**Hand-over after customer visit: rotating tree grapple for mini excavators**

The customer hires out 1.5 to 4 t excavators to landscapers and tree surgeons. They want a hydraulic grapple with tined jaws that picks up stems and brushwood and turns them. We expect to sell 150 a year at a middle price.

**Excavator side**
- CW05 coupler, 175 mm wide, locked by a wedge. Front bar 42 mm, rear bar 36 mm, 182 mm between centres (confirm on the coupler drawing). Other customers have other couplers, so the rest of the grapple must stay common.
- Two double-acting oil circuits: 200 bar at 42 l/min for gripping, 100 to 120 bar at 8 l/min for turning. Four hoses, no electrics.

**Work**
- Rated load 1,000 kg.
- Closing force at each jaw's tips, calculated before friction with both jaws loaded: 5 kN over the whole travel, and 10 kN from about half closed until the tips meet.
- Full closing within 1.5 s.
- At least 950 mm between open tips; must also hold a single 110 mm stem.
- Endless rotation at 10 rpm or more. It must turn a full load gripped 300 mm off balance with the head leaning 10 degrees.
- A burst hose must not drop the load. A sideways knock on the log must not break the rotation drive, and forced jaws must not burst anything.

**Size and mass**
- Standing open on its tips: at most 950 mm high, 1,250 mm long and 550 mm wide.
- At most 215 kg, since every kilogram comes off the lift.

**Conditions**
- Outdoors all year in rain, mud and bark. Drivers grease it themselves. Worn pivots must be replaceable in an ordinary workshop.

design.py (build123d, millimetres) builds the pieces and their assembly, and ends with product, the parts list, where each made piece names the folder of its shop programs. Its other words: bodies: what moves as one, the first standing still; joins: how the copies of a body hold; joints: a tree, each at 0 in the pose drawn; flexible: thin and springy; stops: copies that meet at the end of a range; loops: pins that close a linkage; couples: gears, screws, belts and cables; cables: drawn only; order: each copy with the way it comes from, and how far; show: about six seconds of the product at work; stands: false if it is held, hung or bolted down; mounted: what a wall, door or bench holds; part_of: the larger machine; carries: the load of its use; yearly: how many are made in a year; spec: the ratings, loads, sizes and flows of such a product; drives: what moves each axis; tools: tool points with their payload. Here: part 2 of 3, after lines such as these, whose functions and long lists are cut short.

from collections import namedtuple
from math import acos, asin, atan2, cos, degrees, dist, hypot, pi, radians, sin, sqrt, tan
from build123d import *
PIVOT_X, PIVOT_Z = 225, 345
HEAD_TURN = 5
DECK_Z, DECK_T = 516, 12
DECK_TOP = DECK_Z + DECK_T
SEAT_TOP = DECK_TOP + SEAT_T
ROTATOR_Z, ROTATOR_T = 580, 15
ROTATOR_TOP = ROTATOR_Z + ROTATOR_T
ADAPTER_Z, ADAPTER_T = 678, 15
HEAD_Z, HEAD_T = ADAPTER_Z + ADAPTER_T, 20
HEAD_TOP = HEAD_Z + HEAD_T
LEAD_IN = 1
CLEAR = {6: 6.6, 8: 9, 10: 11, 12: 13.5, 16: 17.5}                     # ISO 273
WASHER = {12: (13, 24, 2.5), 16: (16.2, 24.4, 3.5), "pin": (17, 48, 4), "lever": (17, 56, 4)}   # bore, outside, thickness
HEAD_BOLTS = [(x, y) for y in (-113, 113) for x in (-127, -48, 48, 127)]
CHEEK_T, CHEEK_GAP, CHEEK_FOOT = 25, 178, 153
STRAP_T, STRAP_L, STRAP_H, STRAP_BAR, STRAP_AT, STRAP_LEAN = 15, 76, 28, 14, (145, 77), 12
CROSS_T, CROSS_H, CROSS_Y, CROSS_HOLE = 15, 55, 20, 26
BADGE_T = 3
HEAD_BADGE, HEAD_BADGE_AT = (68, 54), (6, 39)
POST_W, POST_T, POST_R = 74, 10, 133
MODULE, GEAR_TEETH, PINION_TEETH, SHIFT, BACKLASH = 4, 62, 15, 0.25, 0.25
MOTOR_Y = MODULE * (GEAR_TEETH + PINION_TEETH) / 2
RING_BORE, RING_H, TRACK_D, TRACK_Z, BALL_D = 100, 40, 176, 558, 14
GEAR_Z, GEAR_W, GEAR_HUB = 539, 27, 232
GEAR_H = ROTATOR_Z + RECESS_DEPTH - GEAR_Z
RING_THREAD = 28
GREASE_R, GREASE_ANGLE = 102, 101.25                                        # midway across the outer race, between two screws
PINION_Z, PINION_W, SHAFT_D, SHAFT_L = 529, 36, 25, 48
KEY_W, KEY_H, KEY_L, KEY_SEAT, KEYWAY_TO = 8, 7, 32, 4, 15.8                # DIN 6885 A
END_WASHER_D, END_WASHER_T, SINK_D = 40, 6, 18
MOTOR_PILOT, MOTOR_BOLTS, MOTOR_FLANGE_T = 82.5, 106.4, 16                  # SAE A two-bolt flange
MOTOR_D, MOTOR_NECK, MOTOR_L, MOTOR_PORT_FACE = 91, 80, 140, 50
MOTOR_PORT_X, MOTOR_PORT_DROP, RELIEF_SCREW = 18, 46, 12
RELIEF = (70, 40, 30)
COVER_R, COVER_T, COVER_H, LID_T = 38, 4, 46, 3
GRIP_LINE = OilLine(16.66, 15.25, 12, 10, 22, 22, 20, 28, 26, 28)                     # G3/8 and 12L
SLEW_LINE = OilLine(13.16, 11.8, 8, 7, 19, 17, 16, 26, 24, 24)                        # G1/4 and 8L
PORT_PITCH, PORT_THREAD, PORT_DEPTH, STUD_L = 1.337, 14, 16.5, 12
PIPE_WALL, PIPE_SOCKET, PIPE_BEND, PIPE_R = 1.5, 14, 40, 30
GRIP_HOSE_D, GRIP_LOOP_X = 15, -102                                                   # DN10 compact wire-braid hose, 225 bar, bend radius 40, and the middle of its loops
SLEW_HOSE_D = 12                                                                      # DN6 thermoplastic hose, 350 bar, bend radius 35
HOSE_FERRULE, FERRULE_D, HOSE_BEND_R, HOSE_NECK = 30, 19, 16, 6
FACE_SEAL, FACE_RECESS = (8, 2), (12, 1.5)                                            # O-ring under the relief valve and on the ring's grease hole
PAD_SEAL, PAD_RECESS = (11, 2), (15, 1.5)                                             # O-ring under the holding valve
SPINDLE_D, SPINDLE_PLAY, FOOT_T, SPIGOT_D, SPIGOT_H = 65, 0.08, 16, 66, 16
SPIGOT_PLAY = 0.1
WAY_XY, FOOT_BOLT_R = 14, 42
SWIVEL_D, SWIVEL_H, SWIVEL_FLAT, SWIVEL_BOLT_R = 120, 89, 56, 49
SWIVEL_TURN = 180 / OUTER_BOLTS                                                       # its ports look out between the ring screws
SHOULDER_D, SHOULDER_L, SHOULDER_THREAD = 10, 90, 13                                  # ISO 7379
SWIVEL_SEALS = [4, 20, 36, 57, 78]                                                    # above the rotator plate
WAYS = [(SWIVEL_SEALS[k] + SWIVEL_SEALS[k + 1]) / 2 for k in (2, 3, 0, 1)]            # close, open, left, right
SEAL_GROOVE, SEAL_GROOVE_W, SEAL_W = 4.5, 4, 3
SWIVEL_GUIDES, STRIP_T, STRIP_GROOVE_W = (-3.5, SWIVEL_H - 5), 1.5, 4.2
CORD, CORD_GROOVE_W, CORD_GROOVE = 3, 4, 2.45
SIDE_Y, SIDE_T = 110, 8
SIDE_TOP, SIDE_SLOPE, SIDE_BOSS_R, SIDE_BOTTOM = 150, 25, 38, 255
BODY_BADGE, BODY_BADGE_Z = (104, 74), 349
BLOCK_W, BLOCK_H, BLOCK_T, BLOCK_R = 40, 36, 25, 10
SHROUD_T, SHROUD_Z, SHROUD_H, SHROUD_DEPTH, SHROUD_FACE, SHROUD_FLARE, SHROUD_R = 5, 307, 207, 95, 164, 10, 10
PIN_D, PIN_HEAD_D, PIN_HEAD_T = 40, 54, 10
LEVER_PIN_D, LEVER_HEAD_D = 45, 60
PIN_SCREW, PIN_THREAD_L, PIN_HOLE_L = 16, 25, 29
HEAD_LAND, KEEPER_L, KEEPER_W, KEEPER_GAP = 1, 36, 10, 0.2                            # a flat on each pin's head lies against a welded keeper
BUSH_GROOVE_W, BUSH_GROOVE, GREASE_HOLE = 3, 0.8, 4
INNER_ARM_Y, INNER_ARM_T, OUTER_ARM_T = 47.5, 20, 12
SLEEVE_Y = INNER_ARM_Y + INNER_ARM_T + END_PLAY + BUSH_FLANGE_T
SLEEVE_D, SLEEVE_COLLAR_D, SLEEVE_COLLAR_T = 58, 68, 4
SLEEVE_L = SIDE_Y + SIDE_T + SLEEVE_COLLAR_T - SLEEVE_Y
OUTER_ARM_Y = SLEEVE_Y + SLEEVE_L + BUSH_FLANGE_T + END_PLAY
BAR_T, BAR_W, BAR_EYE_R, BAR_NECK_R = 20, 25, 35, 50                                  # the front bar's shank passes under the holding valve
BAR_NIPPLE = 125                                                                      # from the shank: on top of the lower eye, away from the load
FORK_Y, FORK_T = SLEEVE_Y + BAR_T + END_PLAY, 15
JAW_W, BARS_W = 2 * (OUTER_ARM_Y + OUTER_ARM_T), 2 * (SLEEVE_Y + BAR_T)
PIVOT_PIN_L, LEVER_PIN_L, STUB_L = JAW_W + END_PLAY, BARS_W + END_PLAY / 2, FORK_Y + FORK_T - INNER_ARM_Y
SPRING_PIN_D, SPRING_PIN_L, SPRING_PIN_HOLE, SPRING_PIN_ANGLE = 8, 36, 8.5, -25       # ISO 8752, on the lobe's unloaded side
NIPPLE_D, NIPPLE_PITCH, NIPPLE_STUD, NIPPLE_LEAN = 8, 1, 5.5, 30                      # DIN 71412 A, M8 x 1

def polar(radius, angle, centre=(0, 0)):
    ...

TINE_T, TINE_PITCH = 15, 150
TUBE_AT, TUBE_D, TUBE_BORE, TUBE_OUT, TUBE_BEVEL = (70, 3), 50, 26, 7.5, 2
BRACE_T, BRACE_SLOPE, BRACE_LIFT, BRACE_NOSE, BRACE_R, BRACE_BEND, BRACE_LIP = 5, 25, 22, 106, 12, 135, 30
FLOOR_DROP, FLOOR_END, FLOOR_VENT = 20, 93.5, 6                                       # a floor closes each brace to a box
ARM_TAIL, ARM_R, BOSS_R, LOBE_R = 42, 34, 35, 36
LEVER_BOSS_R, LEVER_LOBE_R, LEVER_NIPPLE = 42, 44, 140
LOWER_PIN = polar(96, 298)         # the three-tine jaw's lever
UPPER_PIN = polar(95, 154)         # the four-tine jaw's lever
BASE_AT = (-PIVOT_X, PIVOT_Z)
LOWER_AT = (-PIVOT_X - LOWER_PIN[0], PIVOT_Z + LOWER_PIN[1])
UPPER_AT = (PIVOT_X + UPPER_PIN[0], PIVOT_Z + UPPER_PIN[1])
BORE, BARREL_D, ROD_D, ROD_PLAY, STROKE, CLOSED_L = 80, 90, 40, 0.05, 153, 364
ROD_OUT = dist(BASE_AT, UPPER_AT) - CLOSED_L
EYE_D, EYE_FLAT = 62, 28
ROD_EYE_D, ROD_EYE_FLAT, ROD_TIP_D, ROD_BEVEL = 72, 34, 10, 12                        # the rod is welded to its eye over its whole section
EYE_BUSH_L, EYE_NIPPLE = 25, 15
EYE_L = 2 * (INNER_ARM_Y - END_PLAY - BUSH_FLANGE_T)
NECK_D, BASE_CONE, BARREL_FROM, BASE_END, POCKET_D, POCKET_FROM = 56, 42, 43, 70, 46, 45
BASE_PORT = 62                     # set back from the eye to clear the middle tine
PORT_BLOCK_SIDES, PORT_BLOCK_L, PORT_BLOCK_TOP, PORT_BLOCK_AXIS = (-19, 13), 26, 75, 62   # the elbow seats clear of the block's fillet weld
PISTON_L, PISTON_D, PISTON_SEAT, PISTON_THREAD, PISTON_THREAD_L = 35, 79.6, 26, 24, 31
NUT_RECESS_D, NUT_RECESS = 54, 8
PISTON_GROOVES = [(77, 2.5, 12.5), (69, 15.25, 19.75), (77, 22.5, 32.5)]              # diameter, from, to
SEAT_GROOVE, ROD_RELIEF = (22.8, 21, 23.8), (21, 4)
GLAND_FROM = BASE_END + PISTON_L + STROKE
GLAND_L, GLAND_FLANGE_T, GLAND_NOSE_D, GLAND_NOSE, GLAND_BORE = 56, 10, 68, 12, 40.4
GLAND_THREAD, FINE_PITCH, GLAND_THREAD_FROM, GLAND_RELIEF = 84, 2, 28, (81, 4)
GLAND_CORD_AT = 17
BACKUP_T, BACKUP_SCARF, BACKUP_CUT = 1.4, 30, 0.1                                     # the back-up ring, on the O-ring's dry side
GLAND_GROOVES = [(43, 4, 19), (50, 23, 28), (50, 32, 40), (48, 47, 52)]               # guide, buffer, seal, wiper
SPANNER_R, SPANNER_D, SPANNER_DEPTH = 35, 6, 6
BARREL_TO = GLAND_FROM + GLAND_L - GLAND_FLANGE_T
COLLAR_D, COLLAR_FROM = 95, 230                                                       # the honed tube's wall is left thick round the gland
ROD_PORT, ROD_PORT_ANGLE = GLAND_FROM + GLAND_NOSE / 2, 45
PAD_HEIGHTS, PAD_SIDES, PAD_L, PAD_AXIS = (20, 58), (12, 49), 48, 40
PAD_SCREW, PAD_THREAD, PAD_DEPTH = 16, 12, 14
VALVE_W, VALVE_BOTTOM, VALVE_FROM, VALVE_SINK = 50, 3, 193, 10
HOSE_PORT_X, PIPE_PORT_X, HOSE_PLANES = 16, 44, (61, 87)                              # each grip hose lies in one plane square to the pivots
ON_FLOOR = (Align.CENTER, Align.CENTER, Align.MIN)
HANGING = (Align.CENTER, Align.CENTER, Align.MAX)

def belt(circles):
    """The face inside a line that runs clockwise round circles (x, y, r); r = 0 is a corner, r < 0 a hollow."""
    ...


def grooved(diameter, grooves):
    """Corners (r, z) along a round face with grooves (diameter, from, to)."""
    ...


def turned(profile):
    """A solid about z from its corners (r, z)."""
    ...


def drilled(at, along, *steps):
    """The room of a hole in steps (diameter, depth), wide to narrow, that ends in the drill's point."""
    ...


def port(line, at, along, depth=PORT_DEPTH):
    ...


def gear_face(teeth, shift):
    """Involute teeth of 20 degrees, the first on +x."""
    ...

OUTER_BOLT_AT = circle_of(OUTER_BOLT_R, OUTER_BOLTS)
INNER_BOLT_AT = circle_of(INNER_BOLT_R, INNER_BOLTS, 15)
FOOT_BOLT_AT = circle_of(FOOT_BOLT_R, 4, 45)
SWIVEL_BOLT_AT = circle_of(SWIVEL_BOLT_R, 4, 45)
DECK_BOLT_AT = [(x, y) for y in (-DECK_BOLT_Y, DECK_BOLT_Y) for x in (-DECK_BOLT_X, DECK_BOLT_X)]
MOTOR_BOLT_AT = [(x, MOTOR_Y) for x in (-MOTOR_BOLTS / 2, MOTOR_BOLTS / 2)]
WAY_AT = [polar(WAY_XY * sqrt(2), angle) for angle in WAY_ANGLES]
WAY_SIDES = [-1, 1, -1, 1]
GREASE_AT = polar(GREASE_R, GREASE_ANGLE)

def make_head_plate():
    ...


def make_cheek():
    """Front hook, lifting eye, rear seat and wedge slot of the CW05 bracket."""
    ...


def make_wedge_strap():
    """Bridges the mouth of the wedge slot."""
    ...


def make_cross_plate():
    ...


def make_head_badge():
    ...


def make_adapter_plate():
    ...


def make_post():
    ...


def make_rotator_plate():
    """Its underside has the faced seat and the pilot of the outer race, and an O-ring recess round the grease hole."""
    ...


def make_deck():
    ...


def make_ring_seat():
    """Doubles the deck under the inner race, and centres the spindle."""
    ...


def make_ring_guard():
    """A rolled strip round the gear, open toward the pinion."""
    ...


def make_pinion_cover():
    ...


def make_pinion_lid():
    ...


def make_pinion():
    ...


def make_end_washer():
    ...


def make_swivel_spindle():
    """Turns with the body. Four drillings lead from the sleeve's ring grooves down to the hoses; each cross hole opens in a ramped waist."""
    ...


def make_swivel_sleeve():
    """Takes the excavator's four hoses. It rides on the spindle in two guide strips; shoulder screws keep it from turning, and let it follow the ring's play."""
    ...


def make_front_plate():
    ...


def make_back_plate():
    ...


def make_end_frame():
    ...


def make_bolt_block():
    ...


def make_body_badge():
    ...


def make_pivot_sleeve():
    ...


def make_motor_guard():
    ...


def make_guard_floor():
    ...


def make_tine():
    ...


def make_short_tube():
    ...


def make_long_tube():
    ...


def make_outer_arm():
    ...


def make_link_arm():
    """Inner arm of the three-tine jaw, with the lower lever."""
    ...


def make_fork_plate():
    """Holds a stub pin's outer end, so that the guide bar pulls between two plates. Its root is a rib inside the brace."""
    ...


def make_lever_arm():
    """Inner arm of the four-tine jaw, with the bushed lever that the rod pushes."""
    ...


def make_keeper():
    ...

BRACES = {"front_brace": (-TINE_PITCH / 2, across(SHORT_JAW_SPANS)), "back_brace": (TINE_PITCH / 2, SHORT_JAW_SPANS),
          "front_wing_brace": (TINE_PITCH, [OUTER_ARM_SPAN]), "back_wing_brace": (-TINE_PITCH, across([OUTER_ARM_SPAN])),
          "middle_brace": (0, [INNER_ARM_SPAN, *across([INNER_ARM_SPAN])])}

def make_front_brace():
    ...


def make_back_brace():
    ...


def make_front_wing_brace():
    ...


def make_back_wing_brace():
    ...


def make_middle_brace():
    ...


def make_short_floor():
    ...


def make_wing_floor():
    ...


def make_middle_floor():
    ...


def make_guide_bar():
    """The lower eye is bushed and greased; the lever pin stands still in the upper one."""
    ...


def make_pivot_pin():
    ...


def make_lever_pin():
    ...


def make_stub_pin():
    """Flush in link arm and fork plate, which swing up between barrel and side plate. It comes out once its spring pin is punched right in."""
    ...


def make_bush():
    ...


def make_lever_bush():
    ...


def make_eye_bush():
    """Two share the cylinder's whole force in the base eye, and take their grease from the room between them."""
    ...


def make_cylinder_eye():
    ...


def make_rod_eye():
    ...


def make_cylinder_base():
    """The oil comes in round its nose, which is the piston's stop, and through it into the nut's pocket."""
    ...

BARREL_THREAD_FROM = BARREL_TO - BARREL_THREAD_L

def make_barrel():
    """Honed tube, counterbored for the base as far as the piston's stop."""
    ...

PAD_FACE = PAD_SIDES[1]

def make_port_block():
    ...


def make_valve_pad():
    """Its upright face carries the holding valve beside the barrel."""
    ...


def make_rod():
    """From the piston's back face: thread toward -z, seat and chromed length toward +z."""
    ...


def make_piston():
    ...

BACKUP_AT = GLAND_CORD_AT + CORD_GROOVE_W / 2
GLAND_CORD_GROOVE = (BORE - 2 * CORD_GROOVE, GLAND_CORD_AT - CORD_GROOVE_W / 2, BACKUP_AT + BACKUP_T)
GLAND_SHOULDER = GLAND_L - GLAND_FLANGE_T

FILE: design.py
def make_gland():
    r, pilot, nose, thread, bore = COLLAR_D / 2, (BORE - SPIGOT_PLAY) / 2, GLAND_NOSE_D / 2, GLAND_THREAD / 2, GLAND_BORE / 2
    relief, width = GLAND_RELIEF
    blank = turned([(bore + LEAD_IN, 0), (nose, 0), (nose, GLAND_NOSE), (pilot - LEAD_IN, GLAND_NOSE), (pilot, GLAND_NOSE + LEAD_IN), *grooved(2 * pilot, [GLAND_CORD_GROOVE]),
                    (pilot, GLAND_THREAD_FROM - 2), (thread, GLAND_THREAD_FROM), (thread, GLAND_SHOULDER - width), (relief / 2, GLAND_SHOULDER - width), (relief / 2, GLAND_SHOULDER),
                    (r, GLAND_SHOULDER), (r, GLAND_L - LEAD_IN), (r - LEAD_IN, GLAND_L), (bore, GLAND_L), *grooved(GLAND_BORE, GLAND_GROOVES)[::-1], (bore, LEAD_IN)])
    spanner = [drilled((x, 0, GLAND_L), (0, 0, -1), (SPANNER_D, SPANNER_DEPTH)) for x in (-SPANNER_R, SPANNER_R)]
    with BuildPart() as part:
        add(blank)
        add(spanner, mode=Mode.SUBTRACT)
    return part.part


PIPE_ENDS = (PORT_BLOCK_AXIS, PORT_BLOCK_SIDES[1] + GRIP_LINE.elbow_h), (PIPE_PORT_X, HOSE_PLANES[0])
PIPE_FROM, PIPE_TO = BASE_PORT + GRIP_LINE.elbow_l - PIPE_SOCKET, VALVE_FROM - GRIP_LINE.straight + PIPE_SOCKET
PIPE_SLANT = (dist(*PIPE_ENDS) - 2 * PIPE_R * (1 - cos(radians(PIPE_BEND)))) / sin(radians(PIPE_BEND))
PIPE_STRAIGHT = (PIPE_TO - PIPE_FROM - PIPE_SLANT * cos(radians(PIPE_BEND))) / 2 - PIPE_R * sin(radians(PIPE_BEND))


def make_base_pipe():
    """From the port block's elbow along +x to the holding valve, with a set toward +y."""
    with BuildPart() as part:
        with BuildLine() as path:
            last = Line((0, 0), (PIPE_STRAIGHT, 0))
            for turn, length in ((PIPE_BEND, PIPE_SLANT), (-PIPE_BEND, PIPE_STRAIGHT)):
                last = JernArc(last @ 1, last % 1, PIPE_R, turn)
                last = Line(last @ 1, last @ 1 + (last % 1) * length)
        with BuildSketch(Plane.YZ):
            Circle(GRIP_LINE.pipe / 2)
            Circle(GRIP_LINE.pipe / 2 - PIPE_WALL, mode=Mode.SUBTRACT)
        sweep(path=path.wire())
    return part.part


# ---- Bought parts

RACE_GAP = 0.05


def make_slewing_gear():
    teeth, height, track = gear_face(GEAR_TEETH, -SHIFT), GEAR_H, TRACK_Z - GEAR_Z
    with BuildPart() as part:
        extrude(teeth, GEAR_W, dir=(0, 0, 1))
        Cylinder(GEAR_HUB / 2, height, align=ON_FLOOR)
        Hole(TRACK_D / 2 + RACE_GAP)
        with Locations((0, 0, track)):
            Torus(TRACK_D / 2, BALL_D / 2 + RACE_GAP, mode=Mode.SUBTRACT)
        with Locations(*[(*at, height) for at in OUTER_BOLT_AT]):
            Hole(12 / 2, RING_THREAD)
        with Locations((*GREASE_AT, height)):
            Hole(GREASE_HOLE / 2, height - track + GREASE_HOLE)
        with Locations(Plane((*GREASE_AT, track), z_dir=(*polar(-1, GREASE_ANGLE), 0))):
            Cylinder(GREASE_HOLE / 2 - 0.5, GREASE_R - TRACK_D / 2, align=ON_FLOOR, mode=Mode.SUBTRACT)
    return part.part


def make_slewing_hub():
    with BuildPart() as part:
        Cylinder(TRACK_D / 2, RING_H, align=ON_FLOOR)
        with Locations((0, 0, TRACK_Z - SEAT_TOP)):
            Torus(TRACK_D / 2, BALL_D / 2)
        Hole(RING_BORE / 2)
        with Locations(*INNER_BOLT_AT):
            Cylinder(12 / 2, RING_THREAD, align=ON_FLOOR, mode=Mode.SUBTRACT)
    return part.part


SHAFT_SHOULDER = PINION_Z - DECK_Z
KEY_AT = (SHAFT_SHOULDER + SHAFT_L) / 2


def motor_journal(play):
    return turned([(0, -60 - play), (18 + play, -60 - play), (18 + play, -40 + play), (15 + play, -40 + play), (15 + play, SHAFT_SHOULDER), (0, SHAFT_SHOULDER)])


def make_motor_case():
    """From the flange's face, shaft up, ports toward -y."""
    flange = belt([(-MOTOR_BOLTS / 2, 0, 13), (0, 0, MOTOR_D / 2), (MOTOR_BOLTS / 2, 0, 13), (0, 0, MOTOR_D / 2)])
    case = turned([(0, 6), (MOTOR_PILOT / 2 - LEAD_IN, 6), (MOTOR_PILOT / 2, 5), (MOTOR_PILOT / 2, 0), (MOTOR_NECK / 2, 0), (MOTOR_NECK / 2, -80), (MOTOR_D / 2, -86),
                   (MOTOR_D / 2, 10 - MOTOR_L), (MOTOR_D / 2 - 4, 6 - MOTOR_L), (0, 6 - MOTOR_L)])
    journal = motor_journal(RACE_GAP)
    with BuildPart() as part:
        extrude(flange, MOTOR_FLANGE_T, dir=(0, 0, -1))
        add(case)
        with Locations((0, 0, -MOTOR_PORT_DROP)):
            Box(RELIEF[0] - 8, MOTOR_PORT_FACE, RELIEF[1], align=(Align.CENTER, Align.MAX, Align.CENTER))
        with BuildSketch(Plane.XY.offset(-MOTOR_L)):
            with PolarLocations(33, 7):
                RegularPolygon(7.5, 6)
        extrude(amount=6)
        add(journal, mode=Mode.SUBTRACT)
        with Locations(*[(x, 0) for x, _ in MOTOR_BOLT_AT]):
            Hole(CLEAR[12] / 2)
        with Locations(Plane((0, -MOTOR_PORT_FACE, -MOTOR_PORT_DROP), x_dir=(1, 0, 0), z_dir=(0, -1, 0))):
            with GridLocations(0, 2 * RELIEF_SCREW, 1, 2):
                Hole(8 / 2, 14)
            with GridLocations(2 * MOTOR_PORT_X, 0, 2, 1):
                Hole(SLEW_LINE.bore / 2, 20)
    return part.part


def make_motor_shaft():
    journal = motor_journal(0)
    with BuildPart() as part:
        add(journal)
        Cylinder(SHAFT_D / 2 - 0.01, SHAFT_L, align=ON_FLOOR)
        chamfer(part.edges().sort_by(Axis.Z)[-1], LEAD_IN)
        with BuildSketch(Plane((SHAFT_D / 2 - KEY_SEAT, 0, KEY_AT), x_dir=(0, 0, 1), z_dir=(1, 0, 0))):
            SlotOverall(KEY_L, KEY_W)
        extrude(amount=KEY_H, mode=Mode.SUBTRACT)
        with Locations((0, 0, SHAFT_L)):
            Hole(8 / 2, 18)
    return part.part


def make_key():
    with BuildPart() as part:
        with BuildSketch():
            SlotOverall(KEY_L, KEY_W)
        extrude(amount=KEY_H)
    return part.part


def make_relief_valve():
    """From the face that lies on the motor; a port in each end."""
    length, height, thick = RELIEF
    ports = [port(SLEW_LINE, (side * length / 2, 0, thick / 2), (-side, 0, 0), length / 2 - MOTOR_PORT_X + SLEW_LINE.bore / 2) for side in (-1, 1)]
    with BuildPart() as part:
        Box(length, height, thick, align=ON_FLOOR)
        with Locations((0, 0, thick)), GridLocations(2 * MOTOR_PORT_X + 6, 0, 2, 1):
            Cylinder(8, 6, align=ON_FLOOR)  # caps of the two cartridges
        add(ports, mode=Mode.SUBTRACT)
        with GridLocations(2 * MOTOR_PORT_X, 0, 2, 1):
            Cylinder(SLEW_LINE.bore / 2, thick / 2, align=ON_FLOOR, mode=Mode.SUBTRACT)
            Cylinder(FACE_RECESS[0] / 2, FACE_RECESS[1], align=ON_FLOOR, mode=Mode.SUBTRACT)
        with GridLocations(0, 2 * RELIEF_SCREW, 1, 2):
            Hole(CLEAR[8] / 2)
    return part.part


VALVE_PORTS = [*((HOSE_PORT_X, y) for y in HOSE_PLANES), PIPE_ENDS[1]]   # close, open, base pipe


def make_holding_valve():
    """In the barrel's lengths: the hoses and the base pipe in its near end, the rod side through the face on the pad."""
    bore, (inner, outer), top, end = GRIP_LINE.bore, HOSE_PLANES, PAD_HEIGHTS[1], ROD_PORT + PAD_L / 2
    turn = VALVE_FROM + PORT_DEPTH + bore / 2
    ports = [port(GRIP_LINE, (*at, VALVE_FROM), (0, 0, 1), PORT_DEPTH + bore + 1) for at in VALVE_PORTS]
    ways = [drilled((HOSE_PORT_X, inner, turn), (1, 0, 0), (bore, PIPE_PORT_X - HOSE_PORT_X)),
            drilled((HOSE_PORT_X, outer, turn), (0, 0, 1), (bore + 1, ROD_PORT - turn + bore / 2)),
            drilled((HOSE_PORT_X, outer, ROD_PORT), (1, 0, 0), (bore - 0.5, PAD_AXIS - HOSE_PORT_X)),
            drilled((PAD_AXIS, PAD_FACE, ROD_PORT), (0, 1, 0), PAD_RECESS, (bore + 0.5, outer - PAD_FACE + bore / 2))]
    with BuildPart() as part:
        with Locations((VALVE_BOTTOM, PAD_FACE, VALVE_FROM)):
            Box(top - VALVE_BOTTOM, VALVE_W, end - VALVE_FROM, align=Align.MIN)
        with Locations(*[(PAD_AXIS, y, end) for y in HOSE_PLANES]):
            Cylinder(10, 14, align=ON_FLOOR)  # caps of the two cartridges
        for hole in ports + ways:
            add(hole, mode=Mode.SUBTRACT)
        with Locations(*[Plane((PAD_AXIS, PAD_FACE + VALVE_W, ROD_PORT + z), z_dir=(0, 1, 0)) for z in (-PAD_SCREW, PAD_SCREW)]):
            CounterBoreHole(CLEAR[8] / 2, 7, VALVE_SINK, VALVE_W)
    return part.part


def straight_fitting(line):
    with BuildPart() as part:
        with BuildSketch():
            RegularPolygon(line.stud_hex / 2, 6, major_radius=False)
        extrude(amount=8)
        Cylinder(line.thread / 2, STUD_L, align=HANGING)
        Cylinder(line.body / 2 - 1, line.straight, align=ON_FLOOR)
        with BuildSketch(Plane.XY.offset(line.straight)):
            RegularPolygon(line.nut_hex / 2, 6, major_radius=False)
        extrude(amount=-12)
        Hole(line.bore / 2)
        with Locations((0, 0, line.straight)):
            Hole(line.pipe / 2, PIPE_SOCKET)
    return part.part


def elbow_fitting(line):
    """Stud toward -z, outlet toward +x."""
    outlet = Plane((0, 0, line.elbow_h), x_dir=(0, 1, 0), z_dir=(1, 0, 0))
    with BuildPart() as part:
        with BuildSketch():
            RegularPolygon(line.stud_hex / 2, 6, major_radius=False)
        extrude(amount=8)
        Cylinder(line.thread / 2, STUD_L, align=HANGING)
        Cylinder(line.body / 2 - 0.5, line.elbow_h, align=ON_FLOOR)
        with Locations(outlet):
            Box(line.body, line.body, line.body)
            Cylinder(line.body / 2 - 1, line.elbow_l, align=ON_FLOOR)
        with BuildSketch(outlet.offset(line.elbow_l)):
            RegularPolygon(line.nut_hex / 2, 6, major_radius=False)
        extrude(amount=-12)
        with Locations((0, 0, line.elbow_h + line.bore / 2 + 0.5)):
            Hole(line.bore / 2, line.elbow_h + STUD_L + line.bore)
        with Locations(outlet):
            Cylinder(line.bore / 2 - 0.1, line.elbow_l, align=ON_FLOOR, mode=Mode.SUBTRACT)
        with Locations(outlet.offset(line.elbow_l)):
            Hole(line.pipe / 2, PIPE_SOCKET)
    return part.part


BEND_FROM = WAY_XY + GRIP_LINE.elbow_l - PIPE_SOCKET
BEND_DROPS, BEND_REACH = [y - BEND_FROM for y in HOSE_PLANES], HOSE_BEND_R + HOSE_NECK + HOSE_FERRULE


def hose_bend(drop):
    """A hose's swept end: from the elbow's socket along +x, and round to its ferrule along +y."""
    with BuildPart() as part:
        with BuildLine() as path:
            FilletPolyline((0, 0), (drop, 0), (drop, BEND_REACH), radius=HOSE_BEND_R)
        with BuildSketch(Plane.YZ):
            Circle(GRIP_LINE.pipe / 2)
            Circle(GRIP_LINE.bore / 2 - 0.5, mode=Mode.SUBTRACT)
        sweep(path=path.wire())
        with BuildSketch(Plane((drop, BEND_REACH, 0), z_dir=(0, -1, 0))):
            Circle(FERRULE_D / 2)
            Circle(GRIP_LINE.bore / 2, mode=Mode.SUBTRACT)
        extrude(amount=HOSE_FERRULE)
    return part.part


def make_nipple():
    cone = turned([(0, -NIPPLE_STUD), (NIPPLE_D / 2, -NIPPLE_STUD), (NIPPLE_D / 2, 0), (2.2, 4), (2.2, 6), (3.25, 7.5), (3.25, 8.5), (2, 10.5), (0, 10.5)])
    with BuildPart() as part:
        with BuildSketch():
            RegularPolygon(9 / 2, 6, major_radius=False)
        extrude(amount=3.5)
        add(cone)
    return part.part


def screw(d, length, head, socket=0):
    """A socket screw, or without a socket a hexagon bolt that is head across its flats."""
    with BuildPart() as part:
        with BuildSketch():
            Circle(head / 2) if socket else RegularPolygon(head / 2, 6, major_radius=False)
        extrude(amount=d if socket else 0.625 * d)
        Cylinder(d / 2, length, align=HANGING)
        chamfer(part.edges().sort_by(Axis.Z)[0], 0.6)
        if socket:
            chamfer(part.edges().sort_by(Axis.Z)[-1], d / 12)
            with BuildSketch(Plane.XY.offset(d)):
                RegularPolygon(socket / 2, 6, major_radius=False)
            extrude(amount=-0.55 * d, mode=Mode.SUBTRACT)
    return part.part


def make_shoulder_screw():
    """From the shoulder's seat, head up."""
    top = SHOULDER_L + 7
    blank = turned([(0, -SHOULDER_THREAD), (3.4, -SHOULDER_THREAD), (4, 0.6 - SHOULDER_THREAD), (4, 0), (SHOULDER_D / 2, 0), (SHOULDER_D / 2, SHOULDER_L),
                    (8, SHOULDER_L), (8, top - 0.6), (7.4, top), (0, top)])
    with BuildPart() as part:
        add(blank)
        with BuildSketch(Plane.XY.offset(top)):
            RegularPolygon(5 / 2, 6, major_radius=False)
        extrude(amount=-4.2, mode=Mode.SUBTRACT)
    return part.part


def sunk_screw(profile, socket, depth):
    blank = turned(profile)
    with BuildPart() as part:
        add(blank)
        with BuildSketch():
            RegularPolygon(socket / 2, 6, major_radius=False)
        extrude(amount=-depth, mode=Mode.SUBTRACT)
    return part.part


def nut(d, flats, height, collar=0):
    with BuildPart() as part:
        with BuildSketch():
            RegularPolygon(flats / 2, 6, major_radius=False)
        extrude(amount=height)
        if collar:
            with Locations((0, 0, height)):
                Cone(0.47 * flats, 0.4 * flats, collar, align=ON_FLOOR)
        Hole(d / 2)
    return part.part


def ring(bore, outside, height):
    return turned([(bore / 2, 0), (outside / 2, 0), (outside / 2, height), (bore / 2, height)])


def guide_strip(bore, outside, height):
    """Cut from a coil and laid in its groove, with a gap between its ends."""
    whole = ring(bore, outside, height)
    with BuildPart() as part:
        add(whole)
        Box(outside, 3, height, align=(Align.MIN, Align.CENTER, Align.MIN), mode=Mode.SUBTRACT)
    return part.part


def make_backup_ring():
    """Fills the gland's groove out to the barrel, and so shuts the gap behind the O-ring. Its scarf cut lets it spring over the pilot."""
    whole, middle = ring(GLAND_CORD_GROOVE[0], BORE, BACKUP_T), (BORE - CORD_GROOVE) / 2
    with BuildPart() as part:
        add(whole)
        with Locations(Location((middle, 0, BACKUP_T / 2), (BACKUP_SCARF, 0, 0))):
            Box(2 * CORD, 2 * CORD, BACKUP_CUT, mode=Mode.SUBTRACT)
    return part.part


def o_ring(bore, cord):
    with BuildPart() as part:
        Torus((bore + cord) / 2, cord / 2)
    return part.part


def lip_seal(groove):
    """A U-ring for one of the gland's grooves, drawn free: its lips press on rod and groove."""
    d, a, b = groove
    r, outer, width = ROD_D / 2, d / 2, b - a - 0.4
    return turned([(r - 0.5, 0), (r + 1, 0), ((r + outer) / 2, width / 2), (outer - 1, 0), (outer + 0.3, 0), (outer, width), (r, width)])


# ---- Where the pieces stand

def at(x=0, y=0, z=0, to=(0, 0, 1), x_to=None):
    """A place whose z points along to."""
    return Plane((x, y, z), x_dir=x_to, z_dir=to).location


def upright(y):
    """For a plate that stands along x with its back at y, and grows toward -y."""
    return at(0, y, 0, (0, -1, 0), (1, 0, 0))


DOWN = (0, 0, -1)
HEAD = Rot(0, 0, HEAD_TURN)
JAW4 = Pos(PIVOT_X, 0, PIVOT_Z) * upright(0)                      # z runs toward -y
JAW3 = Pos(-PIVOT_X, 0, PIVOT_Z) * Rot(0, 0, 180) * upright(0)    # z runs toward +y
JAWS = (JAW3, JAW4)
CYLINDER_TILT = degrees(atan2(UPPER_AT[1] - BASE_AT[1], UPPER_AT[0] - BASE_AT[0]))
BAR_TILT = degrees(atan2(UPPER_AT[1] - LOWER_AT[1], UPPER_AT[0] - LOWER_AT[0]))
ALONG_ROD = (cos(radians(CYLINDER_TILT)), 0, sin(radians(CYLINDER_TILT)))
CYLINDER = at(-PIVOT_X, 0, PIVOT_Z, ALONG_ROD, (-ALONG_ROD[2], 0, ALONG_ROD[0]))
PISTON = CYLINDER * Pos(0, 0, BASE_END + ROD_OUT)
GLAND = CYLINDER * Pos(0, 0, GLAND_FROM)
EYES = [CYLINDER * at(to=(0, 1, 0), x_to=(0, 0, 1)), CYLINDER * at(0, 0, CLOSED_L + ROD_OUT, (0, -1, 0), DOWN)]
BARS = [upright(y) * Pos(*LOWER_AT) * Rot(0, 0, BAR_TILT) for y in (-SLEEVE_Y, SLEEVE_Y + BAR_T)]
SLEEVES = [at(x * PIVOT_X, y * SLEEVE_Y, PIVOT_Z, (0, y, 0), (x * sin(radians(NIPPLE_LEAN)), 0, cos(radians(NIPPLE_LEAN)))) for y in (-1, 1) for x in (-1, 1)]
PIN_LENGTHS, PIN_SIZES = (PIVOT_PIN_L, PIVOT_PIN_L, LEVER_PIN_L), (PIN_D, PIN_D, LEVER_PIN_D)
PINS = [upright(y) * Pos(*place) * Rot(0, 0, flat) for y, place, flat in ((JAW_W / 2, BASE_AT, 180), (JAW_W / 2, (PIVOT_X, PIVOT_Z), 0), (BARS_W / 2, UPPER_AT, 180 + BAR_TILT))]
PIN_ENDS = [place * Pos(0, 0, length) for place, length in zip(PINS, PIN_LENGTHS)]
KEEPERS = [place * Pos(d / 2 + HEAD_LAND + KEEPER_GAP + KEEPER_W / 2, 0, -PIN_HEAD_T) for place, d in zip(PINS, PIN_SIZES)]
STUB_PINS = [JAW3 * at(*LOWER_PIN, side * INNER_ARM_Y, (0, 0, side), (*polar(1, SPRING_PIN_ANGLE), 0)) for side in (-1, 1)]
SPRING_PINS = [place * at(LOBE_R - SPRING_PIN_L, 0, INNER_ARM_T / 2, (1, 0, 0)) for place in STUB_PINS]
MOTOR = Pos(0, MOTOR_Y, DECK_Z)
SHAFT = MOTOR * Rot(0, 0, 270 + (90 - HEAD_TURN) * GEAR_TEETH / PINION_TEETH - 180 / PINION_TEETH)
RELIEF_AT = MOTOR * at(0, -MOTOR_PORT_FACE, -MOTOR_PORT_DROP, (0, -1, 0), (1, 0, 0))
ROTATOR = HEAD * Pos(0, 0, ROTATOR_TOP)
SWIVEL = ROTATOR * Rot(0, 0, SWIVEL_TURN)
CHEEKS = [HEAD * at(x, 0, HEAD_TOP, (-1, 0, 0), (0, -1, 0)) for x in (-CHEEK_GAP / 2, CHEEK_GAP / 2 + CHEEK_T)]
FLIP = Rot(180, 0, 0)
BUSHES = ([place * end for place in SLEEVES for end in (Location(), Pos(0, 0, SLEEVE_L) * FLIP)]
          + [bar * Rot(0, 0, BAR_NIPPLE) * face for bar, face in zip(BARS, (Location(), Pos(0, 0, BAR_T) * FLIP))])
EYE_BUSHES, ROD_BUSHES = [[place * end for end in (Pos(0, 0, -EYE_L / 2), Pos(0, 0, EYE_L / 2) * FLIP)] for place in EYES]
LOBES = [JAW4 * at(*UPPER_PIN, side * (INNER_ARM_Y + INNER_ARM_T), (0, 0, -side), (*polar(1, LEVER_NIPPLE), 0)) for side in (-1, 1)]
LEVER_BUSHES = LOBES + ROD_BUSHES
NIPPLES = ([place * at(SLEEVE_D / 2, 0, SLEEVE_L / 2, (1, 0, 0)) for place in SLEEVES]
           + [place * at(0, d / 2, EYE_NIPPLE, (0, 1, 0)) for place, d in zip(EYES, (EYE_D, ROD_EYE_D))]
           + [bar * at(*polar(BAR_EYE_R, BAR_NIPPLE), BAR_T / 2, (*polar(1, BAR_NIPPLE), 0)) for bar in BARS]
           + [place * at(LEVER_LOBE_R, 0, INNER_ARM_T / 2, (1, 0, 0)) for place in LOBES]
           + [at(0, MOTOR_Y + COVER_R + COVER_T, DECK_TOP + COVER_H / 2, (0, 1, 0)), ROTATOR * Pos(*GREASE_AT)])
INNER_ARMS, OUTER_ARMS, FORKS = [(-y - t, y) for y, t in ((INNER_ARM_Y, INNER_ARM_T), (OUTER_ARM_Y, OUTER_ARM_T), (FORK_Y, FORK_T))]
SLEEVE_PORTS = [SWIVEL * at(side * SWIVEL_FLAT, 0, z, (side, 0, 0), (0, 1, 0)) for side, z in zip(WAY_SIDES, WAYS)]
GRIP_FITTINGS = SLEEVE_PORTS[:2] + [CYLINDER * at(x, y, VALVE_FROM, DOWN, (1, 0, 0)) for x, y in VALVE_PORTS]
FITTINGS = SLEEVE_PORTS[2:] + [RELIEF_AT * at(side * RELIEF[0] / 2, 0, RELIEF[2] / 2, (side, 0, 0)) for side in (1, -1)]
SPINDLE_END = SEAT_TOP - SPIGOT_H
GRIP_ELBOWS = [at(x, y, SPINDLE_END, DOWN, (0, -1, 0)) for x, y in WAY_AT[:2]] + [CYLINDER * at(PORT_BLOCK_AXIS, PORT_BLOCK_SIDES[1], BASE_PORT, (0, 1, 0), (0, 0, 1))]
ELBOWS = [at(x, y, SPINDLE_END, DOWN, (x, 0, 0)) for x, y in WAY_AT[2:]]
HOSE_BENDS = [at(x, -BEND_FROM, SPINDLE_END - GRIP_LINE.elbow_h, DOWN, (0, -1, 0)) for x, _ in WAY_AT[:2]]
PIPE = CYLINDER * at(*PIPE_ENDS[0], PIPE_FROM, (PIPE_ENDS[0][1] - PIPE_ENDS[1][1], PIPE_ENDS[1][0] - PIPE_ENDS[0][0], 0), (0, 0, 1))


def brace_place(jaw, name):
    return jaw * Pos(*TUBE_AT, BRACES[name][0]) * Rot(0, 0, -BRACE_SLOPE)


def floor_place(jaw, name):
    """The floors of two bays that mirror each other are one piece, turned over."""
    side = -1 if BRACES[name][0] < 0 else 1
    return brace_place(jaw, name) * at(0, -FLOOR_DROP - BRACE_T / 2, 0, (0, -side, 0), (1, 0, 0)) * Pos(0, 0, -BRACE_T / 2)


def point(place, *local):
    return tuple((place * Pos(*local)).position)


def way(place, *local):
    return tuple((place * Pos(*local)).position - place.position)


def slew_hose(k):
    """Straight out of both ferrules, and round in a half circle between them. Both ends are on the body."""
    a, out = Vector(point(ELBOWS[k], SLEW_LINE.elbow_l, 0, SLEW_LINE.elbow_h)), Vector(way(ELBOWS[k], 1, 0, 0))
    b = Vector(point(FITTINGS[k + 2], 0, 0, SLEW_LINE.straight))
    reach = max(a.dot(out), b.dot(out)) + HOSE_FERRULE
    p, q = a + out * (reach - a.dot(out)), b + out * (reach - b.dot(out))
    middle, half = (p + q) / 2, (q - p) / 2
    through = [["body", tuple(a), tuple(out)]]
    for turn in range(0, 181, 45):
        c, s = cos(radians(turn)), sin(radians(turn))
        through.append(["body", tuple(middle - half * c + out * half.length * s), tuple(half.normalized() * s + out * c)])
    return {"d": SLEW_HOSE_D, "finish": "black rubber", "through": through + [["body", tuple(b), tuple(-out)]]}


def grip_hose(k):
    """An upright loop from the deck to the holding valve, in the plane in which the barrel swings: it bends between R46 and R60, and never twists."""
    a, b = point(HOSE_BENDS[k], BEND_DROPS[k], BEND_REACH, 0), point(GRIP_FITTINGS[k + 2], 0, 0, GRIP_LINE.straight)
    tilt = radians(CYLINDER_TILT)
    radius = ((a[2] - b[2]) * cos(tilt) + (b[0] - GRIP_LOOP_X) * sin(tilt)) / (1 + cos(tilt))
    through = [["body", a, (-1, 0, 0)]]
    for step in range(5):
        angle = 90 + (180 + CYLINDER_TILT) * step / 4
        (x, z), (dx, dz) = polar(radius, angle, (GRIP_LOOP_X, a[2] - radius)), polar(1, angle + 90)
        through.append(["body" if step < 2 else "barrel", (x, a[1], z), (dx, 0, dz)])
    return {"d": GRIP_HOSE_D, "finish": "black rubber", "through": through + [["barrel", b, ALONG_ROD]]}


def copies(name, *numbers):
    return [f"{name}-{k}" for k in numbers]


def run(name, first, last):
    return copies(name, *range(first, last + 1))


if __name__ == "__main__":
    cheek, strap, head_badge, post, tine = make_cheek(), make_wedge_strap(), make_head_badge(), make_post(), make_tine()
    frame, block, sleeve, bar, keeper = make_end_frame(), make_bolt_block(), make_pivot_sleeve(), make_guide_bar(), make_keeper()
    outer_arm, link_arm, fork, lever_arm, pivot_pin, stub_pin = make_outer_arm(), make_link_arm(), make_fork_plate(), make_lever_arm(), make_pivot_pin(), make_stub_pin()
    bush, eye_bush, lever_bush, short_floor, wing_floor, nipple = make_bush(), make_eye_bush(), make_lever_bush(), make_short_floor(), make_wing_floor(), make_nipple()
    grip_fitting, grip_elbow, fitting, elbow = straight_fitting(GRIP_LINE), elbow_fitting(GRIP_LINE), straight_fitting(SLEW_LINE), elbow_fitting(SLEW_LINE)
    head_bolt, deck_screw, gear_screw, hub_screw = screw(12, 55, 18), screw(16, 45, 24, 14), screw(12, 35, 18, 10), screw(12, 40, 18, 10)
    motor_screw, foot_screw, swivel_screw, relief_screw, valve_screw = screw(12, 45, 18, 10), screw(8, 35, 13, 6), make_shoulder_screw(), screw(8, 40, 13, 6), screw(8, 50, 13, 6)
    end_screw = sunk_screw([(0, 0), (8.96, 0), (4, -4.96), (4, -20), (0, -20)], 5, 3.5)
    lock_nut, pin_screw, spring_pin, face_seal = nut(12, 18, 10.8, 3.6), screw(PIN_SCREW, 25, 24), ring(SPRING_PIN_D - 3, SPRING_PIN_D, SPRING_PIN_L), o_ring(*FACE_SEAL)
    head_washer, deck_washer, pin_washer = (ring(*WASHER[d]) for d in (12, 16, "pin"))
    swivel_seal, swivel_guide = ring(SPINDLE_D - 1, SPINDLE_D + 2 * SEAL_GROOVE + 0.2, SEAL_W), guide_strip(SPINDLE_D, SPINDLE_D + 2 * STRIP_T, 4)

    piston_guide = guide_strip(PISTON_GROOVES[0][0], BORE - ROD_PLAY, 9.7)
    assembly = Compound(children=[
        HEAD * Pos(0, 0, HEAD_Z) * make_head_plate(),  # Head plate-1
        *[place * cheek for place in CHEEKS],  # Cheek
        *[place * Pos(*STRAP_AT, z) * Rot(0, 0, 90 - STRAP_LEAN) * Rot(turn, 0, 0) * Pos(0, 0, -STRAP_T / 2) * strap for place, z, turn in zip(CHEEKS, (CHEEK_T, 0), (90, -90))],  # Wedge strap
        *[place * Pos(*HEAD_BADGE_AT, z) * head_badge for place, z in zip(CHEEKS, (CHEEK_T, -BADGE_T))],  # Head badge
        HEAD * upright(CROSS_Y + CROSS_T / 2) * Pos(0, HEAD_TOP + CROSS_H / 2) * make_cross_plate(),  # Cross plate-1
        *[HEAD * at(x, y, ADAPTER_Z, DOWN, (0, 1, 0)) * head_bolt for x, y in HEAD_BOLTS],  # Head bolt
        *[HEAD * Pos(x, y, HEAD_TOP) * head_washer for x, y in HEAD_BOLTS],  # Head washer
        *[HEAD * Pos(x, y, HEAD_TOP + WASHER[12][2]) * Rot(0, 0, 90) * lock_nut for x, y in HEAD_BOLTS],  # Lock nut
        HEAD * Pos(0, 0, ADAPTER_Z) * make_adapter_plate(),  # Adapter plate-1
        *[HEAD * Rot(0, 0, 45 + 90 * k) * upright(POST_R + POST_T / 2) * Pos(0, (ROTATOR_TOP + ADAPTER_Z) / 2) * post for k in range(4)],  # Post
        HEAD * Pos(0, 0, ROTATOR_Z) * make_rotator_plate(),  # Rotator plate-1
        *[ROTATOR * Pos(x, y) * gear_screw for x, y in OUTER_BOLT_AT],  # Gear screw
        HEAD * Pos(0, 0, GEAR_Z) * make_slewing_gear(),  # Slewing gear-1
        HEAD * Pos(*GREASE_AT, GEAR_Z + GEAR_H + FACE_RECESS[1] / 2) * face_seal,  # Grease seal-1
        SWIVEL * make_swivel_sleeve(),  # Swivel sleeve-1
        *[SWIVEL * Pos(0, 0, z - SEAL_W / 2) * swivel_seal for z in SWIVEL_SEALS],  # Swivel seal
        *[SWIVEL * Pos(0, 0, z - 2) * swivel_guide for z in SWIVEL_GUIDES],  # Swivel guide
        *[SWIVEL * Pos(x, y) * swivel_screw for x, y in SWIVEL_BOLT_AT],  # Swivel screw
        Pos(0, 0, DECK_Z) * make_deck(),  # Deck-1
        Pos(0, 0, DECK_TOP) * make_ring_seat(),  # Ring seat-1
        Pos(0, 0, DECK_TOP) * make_ring_guard(),  # Ring guard-1
        Pos(0, MOTOR_Y, DECK_TOP) * make_pinion_cover(),  # Pinion cover-1
        Pos(0, MOTOR_Y, DECK_TOP + COVER_H) * make_pinion_lid(),  # Pinion lid-1
        Pos(0, 0, SEAT_TOP) * make_slewing_hub(),  # Slewing hub-1
        *[at(x, y, DECK_Z, DOWN) * hub_screw for x, y in INNER_BOLT_AT],  # Hub screw
        Pos(0, 0, SEAT_TOP) * make_swivel_spindle(),  # Swivel spindle-1
        *[at(x, y, DECK_Z, DOWN) * foot_screw for x, y in FOOT_BOLT_AT],  # Spindle screw
        *[Pos(x, y, DECK_TOP) * deck_washer for x, y in DECK_BOLT_AT],  # Deck washer
        *[Pos(x, y, DECK_TOP + WASHER[16][2]) * deck_screw for x, y in DECK_BOLT_AT],  # Deck screw
        MOTOR * make_motor_case(),  # Motor case-1
        SHAFT * make_motor_shaft(),  # Motor shaft-1
        SHAFT * at(SHAFT_D / 2 - KEY_SEAT, 0, KEY_AT, (1, 0, 0), (0, 0, 1)) * make_key(),  # Key-1
        SHAFT * Pos(0, 0, SHAFT_SHOULDER) * make_pinion(),  # Pinion-1
        SHAFT * Pos(0, 0, SHAFT_SHOULDER + PINION_W) * make_end_washer(),  # End washer-1
        SHAFT * Pos(0, 0, SHAFT_SHOULDER + PINION_W + END_WASHER_T - 0.04) * end_screw,  # End screw-1
        *[Pos(x, y, DECK_TOP) * motor_screw for x, y in MOTOR_BOLT_AT],  # Motor screw
        *[at(x, y, DECK_Z - MOTOR_FLANGE_T, DOWN, (0, 1, 0)) * lock_nut for x, y in MOTOR_BOLT_AT],  # Lock nut
        RELIEF_AT * make_relief_valve(),  # Relief valve-1
        *[RELIEF_AT * Pos(x, 0, FACE_RECESS[1] / 2) * face_seal for x in (-MOTOR_PORT_X, MOTOR_PORT_X)],  # Valve seal
        *[RELIEF_AT * Pos(0, y, RELIEF[2]) * relief_screw for y in (-RELIEF_SCREW, RELIEF_SCREW)],  # Relief screw
        upright(-SIDE_Y) * make_front_plate(),  # Front plate-1
        upright(SIDE_Y + SIDE_T) * make_back_plate(),  # Back plate-1
        upright(-SIDE_Y - SIDE_T) * Pos(0, BODY_BADGE_Z) * make_body_badge(),  # Body badge-1
        *[Rot(0, 0, turn) * at(SIDE_TOP, 0, DECK_Z, (cos(radians(SIDE_SLOPE)), 0, sin(radians(SIDE_SLOPE))), (0, 1, 0)) * frame for turn in (180, 0)],  # End frame
        *[upright(y + BLOCK_T / 2) * Pos(x, DECK_Z) * block for x, y in DECK_BOLT_AT],  # Bolt block
        *[place * sleeve for place in SLEEVES],  # Pivot sleeve
        Pos(0, SIDE_Y + SIDE_T, SHROUD_Z) * make_motor_guard(),  # Motor guard-1
        Pos(0, SIDE_Y + SIDE_T, SHROUD_Z) * make_guard_floor(),  # Guard floor-1
        *[jaw * Pos(0, 0, (k - (count - 1) / 2) * TINE_PITCH - TINE_T / 2) * tine for jaw, count in zip(JAWS, (3, 4)) for k in range(count)],  # Tine
        JAW3 * Pos(*TUBE_AT) * make_short_tube(),  # Short tube-1
        JAW4 * Pos(*TUBE_AT) * make_long_tube(),  # Long tube-1
        *[jaw * Pos(0, 0, z) * outer_arm for jaw in JAWS for z in OUTER_ARMS],  # Outer arm
        *[JAW3 * Pos(0, 0, z) * link_arm for z in INNER_ARMS],  # Link arm
        *[JAW3 * Pos(0, 0, z) * fork for z in FORKS],  # Fork plate
        *[JAW4 * Pos(0, 0, z) * lever_arm for z in INNER_ARMS],  # Lever arm
        brace_place(JAW3, "front_brace") * make_front_brace(),  # Front brace-1
        brace_place(JAW3, "back_brace") * make_back_brace(),  # Back brace-1
        brace_place(JAW4, "front_wing_brace") * make_front_wing_brace(),  # Front wing brace-1
        brace_place(JAW4, "middle_brace") * make_middle_brace(),  # Middle brace-1
        brace_place(JAW4, "back_wing_brace") * make_back_wing_brace(),  # Back wing brace-1
        *[floor_place(JAW3, name) * short_floor for name in ("front_brace", "back_brace")],  # Short floor
        *[floor_place(JAW4, name) * wing_floor for name in ("front_wing_brace", "back_wing_brace")],  # Wing floor
        floor_place(JAW4, "middle_brace") * make_middle_floor(),  # Middle floor-1
        *[place * bar for place in BARS],  # Guide bar
        *[place * pivot_pin for place in PINS[:2]],  # Pivot pin
        PINS[2] * make_lever_pin(),  # Lever pin-1
        *[place * keeper for place in KEEPERS],  # Keeper
        *[place * stub_pin for place in STUB_PINS],  # Stub pin
        *[place * spring_pin for place in SPRING_PINS],  # Spring pin
        *[place * pin_washer for place in PIN_ENDS[:2]],  # Pin washer
        PIN_ENDS[2] * ring(*WASHER["lever"]),  # Lever washer-1
        *[place * Pos(0, 0, WASHER["pin"][2]) * pin_screw for place in PIN_ENDS],  # Pin screw
        *[place * bush for place in BUSHES],  # Bush
        *[place * eye_bush for place in EYE_BUSHES],  # Eye bush
        *[place * lever_bush for place in LEVER_BUSHES],  # Lever bush
        *[place * nipple for place in NIPPLES],  # Grease nipple
        EYES[0] * make_cylinder_eye(),  # Cylinder eye-1
        EYES[1] * make_rod_eye(),  # Rod eye-1
        CYLINDER * make_cylinder_base(),  # Cylinder base-1
        CYLINDER * make_barrel(),  # Barrel-1
        CYLINDER * Pos(0, 0, BASE_PORT) * make_port_block(),  # Port block-1
        CYLINDER * Pos(0, 0, ROD_PORT) * make_valve_pad(),  # Valve pad-1
        CYLINDER * make_holding_valve(),  # Holding valve-1
        CYLINDER * at(PAD_AXIS, PAD_FACE + PAD_RECESS[1] / 2, ROD_PORT, (0, 1, 0)) * o_ring(*PAD_SEAL),  # Pad seal-1
        PIPE * make_base_pipe(),  # Base pipe-1
        *[CYLINDER * at(PAD_AXIS, PAD_FACE + VALVE_W - VALVE_SINK, ROD_PORT + z, (0, 1, 0)) * valve_screw for z in (-PAD_SCREW, PAD_SCREW)],  # Valve screw
        GLAND * make_gland(),  # Gland-1
        GLAND * Pos(0, 0, GLAND_CORD_AT) * o_ring(75, CORD),  # Gland seal-1
        GLAND * Pos(0, 0, BACKUP_AT) * make_backup_ring(),  # Back-up ring-1
        GLAND * Pos(0, 0, GLAND_GROOVES[0][1] + 0.1) * guide_strip(ROD_D, GLAND_GROOVES[0][0], 14.8),  # Rod guide-1
        GLAND * Pos(0, 0, GLAND_GROOVES[1][1] + 0.4) * lip_seal(GLAND_GROOVES[1]),  # Buffer seal-1
        GLAND * Pos(0, 0, GLAND_GROOVES[2][1] + 0.4) * lip_seal(GLAND_GROOVES[2]),  # Rod seal-1
        GLAND * Pos(0, 0, GLAND_GROOVES[3][2] - 0.4) * FLIP * lip_seal(GLAND_GROOVES[3]),  # Wiper-1
        PISTON * make_rod(),  # Rod-1
        PISTON * make_piston(),  # Piston-1
        PISTON * Pos(0, 0, NUT_RECESS) * FLIP * nut(PISTON_THREAD, 36, 21.5, 7.2),  # Piston nut-1
        PISTON * Pos(0, 0, sum(SEAT_GROOVE[1:]) / 2) * o_ring(22.5, 2),  # Seat seal-1
        PISTON * Pos(0, 0, PISTON_GROOVES[1][1] + 0.5) * ring(PISTON_GROOVES[1][0] - 0.4, BORE + 1, 3.5),  # Piston seal-1
        *[PISTON * Pos(0, 0, a + 0.15) * piston_guide for _, a, _ in PISTON_GROOVES[::2]],  # Piston guide
        *[place * grip_fitting for place in GRIP_FITTINGS],  # Grip fitting
        *[place * grip_elbow for place in GRIP_ELBOWS],  # Grip elbow
        HOSE_BENDS[0] * hose_bend(BEND_DROPS[0]),  # Short hose bend-1
        HOSE_BENDS[1] * hose_bend(BEND_DROPS[1]),  # Long hose bend-1
        *[place * fitting for place in FITTINGS],  # Fitting
        *[place * elbow for place in ELBOWS],  # Elbow
    ])

PAINT, STEEL = "#222b35 paint", "structural steel S355"
UP, FRONT, BACK, LEFT, RIGHT = (0, 0, 1), (0, -1, 0), (0, 1, 0), (-1, 0, 0), (1, 0, 0)
GRIP_BAR, HOLD_BAR, SLEW_BAR = 200, 250, 120
# With both jaws on the load, and before friction, each row of tips closes with 10 kN from 40 degrees to tip to tip (72), and with 5 kN or more at both ends of the stroke.
LEAST_TIP_FORCE = 5000
GRIP_FORCE = round(GRIP_BAR / 10 * pi * BORE ** 2 / 4)
SLEWING_RING = "four-point ball slewing ring, 254 x 100 x 46, 62 outside teeth module 4, sealed"
ORBITAL_MOTOR = "hydraulic orbital motor 160 cm3, SAE A flange, 25 mm keyed shaft in needle bearings, high-pressure shaft seal"


def made(name, material=STEEL, finish=PAINT, **more):
    return {name: {"folder": name.lower().replace(" ", "_"), "material": material, "finish": finish, **more}}


def thread(male, d, pitch, start, end):
    return {"male": male, "d": d, "pitch": pitch, "from": start, "to": end}


def put(names, side, travel):
    return {"put": [names] if isinstance(names, str) else names, "from": side, "travel": travel}


def guided(name, *moves):
    return {"put": [name], "path": moves}


def between_posts(place, lift):
    """Up from the rotator plate, toward the nearest gap between the posts, and out through it."""
    x, y = place
    aside, out = ((0, -y / 2, 0), (180 * x / abs(x), 0, 0)) if abs(x) > abs(y) else ((-x / 2, 0, 0), (0, 180 * y / abs(y), 0))
    return [(0, 0, lift), *([way(HEAD, *aside)] if min(abs(x), abs(y)) > 50 else []), way(HEAD, *out)]


def each(name, numbers, places, travel, local=UP):
    """One step a copy, each along an axis of its own place."""
    return [put(f"{name}-{k}", way(places[k - 1], *local), travel) for k in numbers]


def group(name, first, *steps):
    return {"group": name, "steps": [{"put": [first] if isinstance(first, str) else first}, *steps]}


def bushes(*numbers):
    return each("Bush", numbers, BUSHES, 30, DOWN)


def nipples(*numbers):
    return each("Grease nipple", numbers, NIPPLES, 12)


def lever_bushes(*numbers):
    return each("Lever bush", numbers, LEVER_BUSHES, 30, DOWN)


def pinned(name, washer, k):
    return [put(name, BACK, PIN_LENGTHS[k - 1] + 40), put(washer, FRONT, 30), put(f"Pin screw-{k}", FRONT, 30)]


def floors(jaw, *names):
    """Slid in under the braces' lips, and raised."""
    return {"put": names, "path": [way(jaw, *polar(-8, 110 - BRACE_SLOPE), 0), way(jaw, *polar(200, -BRACE_SLOPE), 0)]}


def stud(line):
    return [thread(True, line.thread, PORT_PITCH, (0, 0, 0), (0, 0, -STUD_L))]


def flow(bar, bore, inlet, outlet):
    return {"of": "oil", "bar": bar, "in": inlet, "out": outlet, "bore": bore}


def welds(first, *others):
    return [[first, other, "weld"] for other in others]


BRACE_SIDES = [way(jaw, *polar(1, -BRACE_SLOPE), 0) for jaw in JAWS]
BUSH_HOMES = [f"Pivot sleeve-{k // 2 + 1}" for k in range(8)] + run("Guide bar", 1, 2)
LEVER_BUSH_HOMES = run("Lever arm", 1, 2) + ["Rod eye-1"] * 2

product = {
    "name": "Rotating seven-tine tree grapple",
    "yearly": 150,
    "pieces": {
        **{k: v for name in (
            "Head plate", "Cheek", "Wedge strap", "Head badge", "Cross plate", "Adapter plate", "Post", "Rotator plate", "Deck", "Ring seat", "Ring guard", "Pinion cover", "Pinion lid",
            "Front plate", "Back plate", "Body badge", "End frame", "Bolt block", "Pivot sleeve", "Motor guard", "Guard floor", "Short tube", "Long tube",
            "Outer arm", "Link arm", "Fork plate", "Lever arm", "Front brace", "Back brace", "Front wing brace", "Middle brace", "Back wing brace",
            "Short floor", "Wing floor", "Middle floor", "Keeper", "Guide bar", "Cylinder eye", "Rod eye", "Cylinder base", "Port block", "Valve pad") for k, v in made(name).items()},
        **made("Tine", "wear steel 450 HB"),
        **made("Barrel", threads=[thread(False, GLAND_THREAD, FINE_PITCH, (0, 0, BARREL_TO), (0, 0, BARREL_THREAD_FROM))]),
        **made("Gland", "steel C45", "blackened steel", threads=[thread(True, GLAND_THREAD, FINE_PITCH, (0, 0, GLAND_THREAD_FROM), (0, 0, GLAND_SHOULDER - GLAND_RELIEF[1]))]),
        **made("Piston", "steel C45", "blackened steel"),
        **made("Rod", "alloy steel 42CrMo4", "chrome"),
        **made("Pivot pin", "alloy steel 42CrMo4", "blackened steel"),
        **made("Lever pin", "alloy steel 42CrMo4", "blackened steel"),
        **made("Stub pin", "alloy steel 42CrMo4", "blackened steel"),
        **made("Bush", "phosphor bronze", "bronze"),
        **made("Eye bush", "phosphor bronze", "bronze"),
        **made("Lever bush", "phosphor bronze", "bronze"),
        **made("Pinion", "case-hardening steel 16MnCr5", "steel"),
        **made("End washer", "steel C45", "blackened steel"),
        **made("Swivel spindle", "alloy steel 42CrMo4", "chrome"),
        **made("Swivel sleeve", "steel C45"),
        **made("Base pipe", "mild steel S235", "zinc steel"),
        "Slewing gear": {"bought": SLEWING_RING, "material": "alloy steel 42CrMo4", "finish": "steel", "grams": 6300,
                         "threads": [thread(False, 12, 1.75, (*p, GEAR_H), (*p, GEAR_H - RING_THREAD)) for p in OUTER_BOLT_AT]},
        "Slewing hub": {"bought": SLEWING_RING, "material": "alloy steel 42CrMo4", "finish": "steel", "grams": 5200,
                        "threads": [thread(False, 12, 1.75, (*p, 0), (*p, RING_THREAD)) for p in INNER_BOLT_AT]},
        "Motor case": {"bought": ORBITAL_MOTOR, "material": "cast iron", "finish": "black paint", "grams": 5500,
                       "threads": [thread(False, 8, 1.25, (0, -MOTOR_PORT_FACE, z - MOTOR_PORT_DROP), (0, 14 - MOTOR_PORT_FACE, z - MOTOR_PORT_DROP)) for z in (-RELIEF_SCREW, RELIEF_SCREW)]},
        "Motor shaft": {"bought": ORBITAL_MOTOR, "material": "case-hardening steel 16MnCr5", "finish": "steel", "grams": 700,
                        "threads": [thread(False, 8, 1.25, (0, 0, SHAFT_L), (0, 0, SHAFT_L - 18))]},
        "Key": {"bought": "parallel key DIN 6885 A 8 x 7 x 32", "material": "steel C45", "finish": "steel"},
        "Relief valve": {"bought": "crossover relief valve 120 bar with restrictors, motor mounted, G1/4", "material": "steel", "finish": "zinc steel", "grams": 600,
                         "threads": [thread(False, SLEW_LINE.thread, PORT_PITCH, (s * RELIEF[0] / 2, 0, RELIEF[2] / 2), (s * (RELIEF[0] / 2 - PORT_THREAD), 0, RELIEF[2] / 2)) for s in (-1, 1)]},
        "Holding valve": {"bought": "double overcentre valve with relief 250 bar, for closed-centre spools, 60 l/min, 350 bar steel body, flange mounted, G3/8",
                          "material": "steel", "finish": "zinc steel", "grams": 1800,
                          "threads": [thread(False, GRIP_LINE.thread, PORT_PITCH, (*p, VALVE_FROM), (*p, VALVE_FROM + PORT_THREAD)) for p in VALVE_PORTS]},
        "Grip fitting": {"bought": "straight hydraulic fitting 12L, G3/8 stud with sealing ring, union nut", "material": "steel", "finish": "blackened steel", "grams": 70, "threads": stud(GRIP_LINE)},
        "Grip elbow": {"bought": "swivel elbow hydraulic fitting 12L on a G3/8 stud with sealing ring, union nut", "material": "steel", "finish": "blackened steel", "grams": 130, "threads": stud(GRIP_LINE)},
        "Short hose bend": {"bought": "hydraulic hose fitting DN10, 12L, swept 90 degrees, short drop, with ferrule", "material": "steel", "finish": "zinc steel", "grams": 70},
        "Long hose bend": {"bought": "hydraulic hose fitting DN10, 12L, swept 90 degrees, long drop, with ferrule", "material": "steel", "finish": "zinc steel", "grams": 80},
        "Fitting": {"bought": "straight hydraulic fitting 8L, G1/4 stud with sealing ring, union nut", "material": "steel", "finish": "blackened steel", "grams": 40, "threads": stud(SLEW_LINE)},
        "Elbow": {"bought": "swivel elbow hydraulic fitting 8L on a G1/4 stud with sealing ring, union nut", "material": "steel", "finish": "blackened steel", "grams": 70, "threads": stud(SLEW_LINE)},
        "Grease nipple": {"bought": "grease nipple DIN 71412 A M8 x 1", "material": "steel", "finish": "blackened steel", "grams": 4,
                          "threads": [thread(True, NIPPLE_D, NIPPLE_PITCH, (0, 0, 0), (0, 0, -NIPPLE_STUD))]},
        "Swivel seal": {"bought": "hydraulic rotary seal 65 x 74 x 4", "material": "TPU", "finish": "blue plastic"},
        "Gland seal": {"bought": "ORING 75x3", "material": "rubber NBR"},
        "Back-up ring": {"bought": "back-up ring 75.1 x 80 x 1.4, scarf cut", "material": "PTFE", "finish": "white plastic", "flexible": True},
        "Seat seal": {"bought": "ORING 22.5x2", "material": "rubber NBR"},
        "Valve seal": {"bought": "ORING 8x2", "material": "rubber NBR"},
        "Grease seal": {"bought": "ORING 8x2", "material": "rubber NBR"},
        "Pad seal": {"bought": "ORING 11x2", "material": "rubber NBR"},
        "Piston seal": {"bought": "hydraulic piston seal 80 x 69 x 4.5", "material": "TPU", "finish": "blue plastic"},
        "Buffer seal": {"bought": "hydraulic buffer seal 40 x 50 x 5", "material": "TPU", "finish": "blue plastic"},
        "Rod seal": {"bought": "hydraulic rod seal 40 x 50 x 8", "material": "TPU", "finish": "blue plastic"},
        "Wiper": {"bought": "rod wiper seal 40 x 48 x 5", "material": "rubber NBR", "finish": "black rubber"},
        "Piston guide": {"bought": "guide strip 9.7 x 1.5, cut for a bore of 80", "material": "PTFE", "finish": "brown plastic", "flexible": True},
        "Swivel guide": {"bought": "guide strip 4 x 1.5, cut for a shaft of 65", "material": "PTFE", "finish": "brown plastic", "flexible": True},
        "Rod guide": {"bought": "guide strip 14.8 x 1.5, cut for a rod of 40", "material": "PTFE", "finish": "brown plastic", "flexible": True},
        "Head bolt": {"bought": "ISO4017 M12x55", "finish": "zinc steel"},
        "Head washer": {"bought": "ISO7089 M12", "finish": "zinc steel"},
        "Lock nut": {"bought": "ISO7040 M12", "finish": "zinc steel"},
        "Pin washer": {"bought": "hardened washer 17 x 48 x 4", "material": "steel", "finish": "blackened steel"},
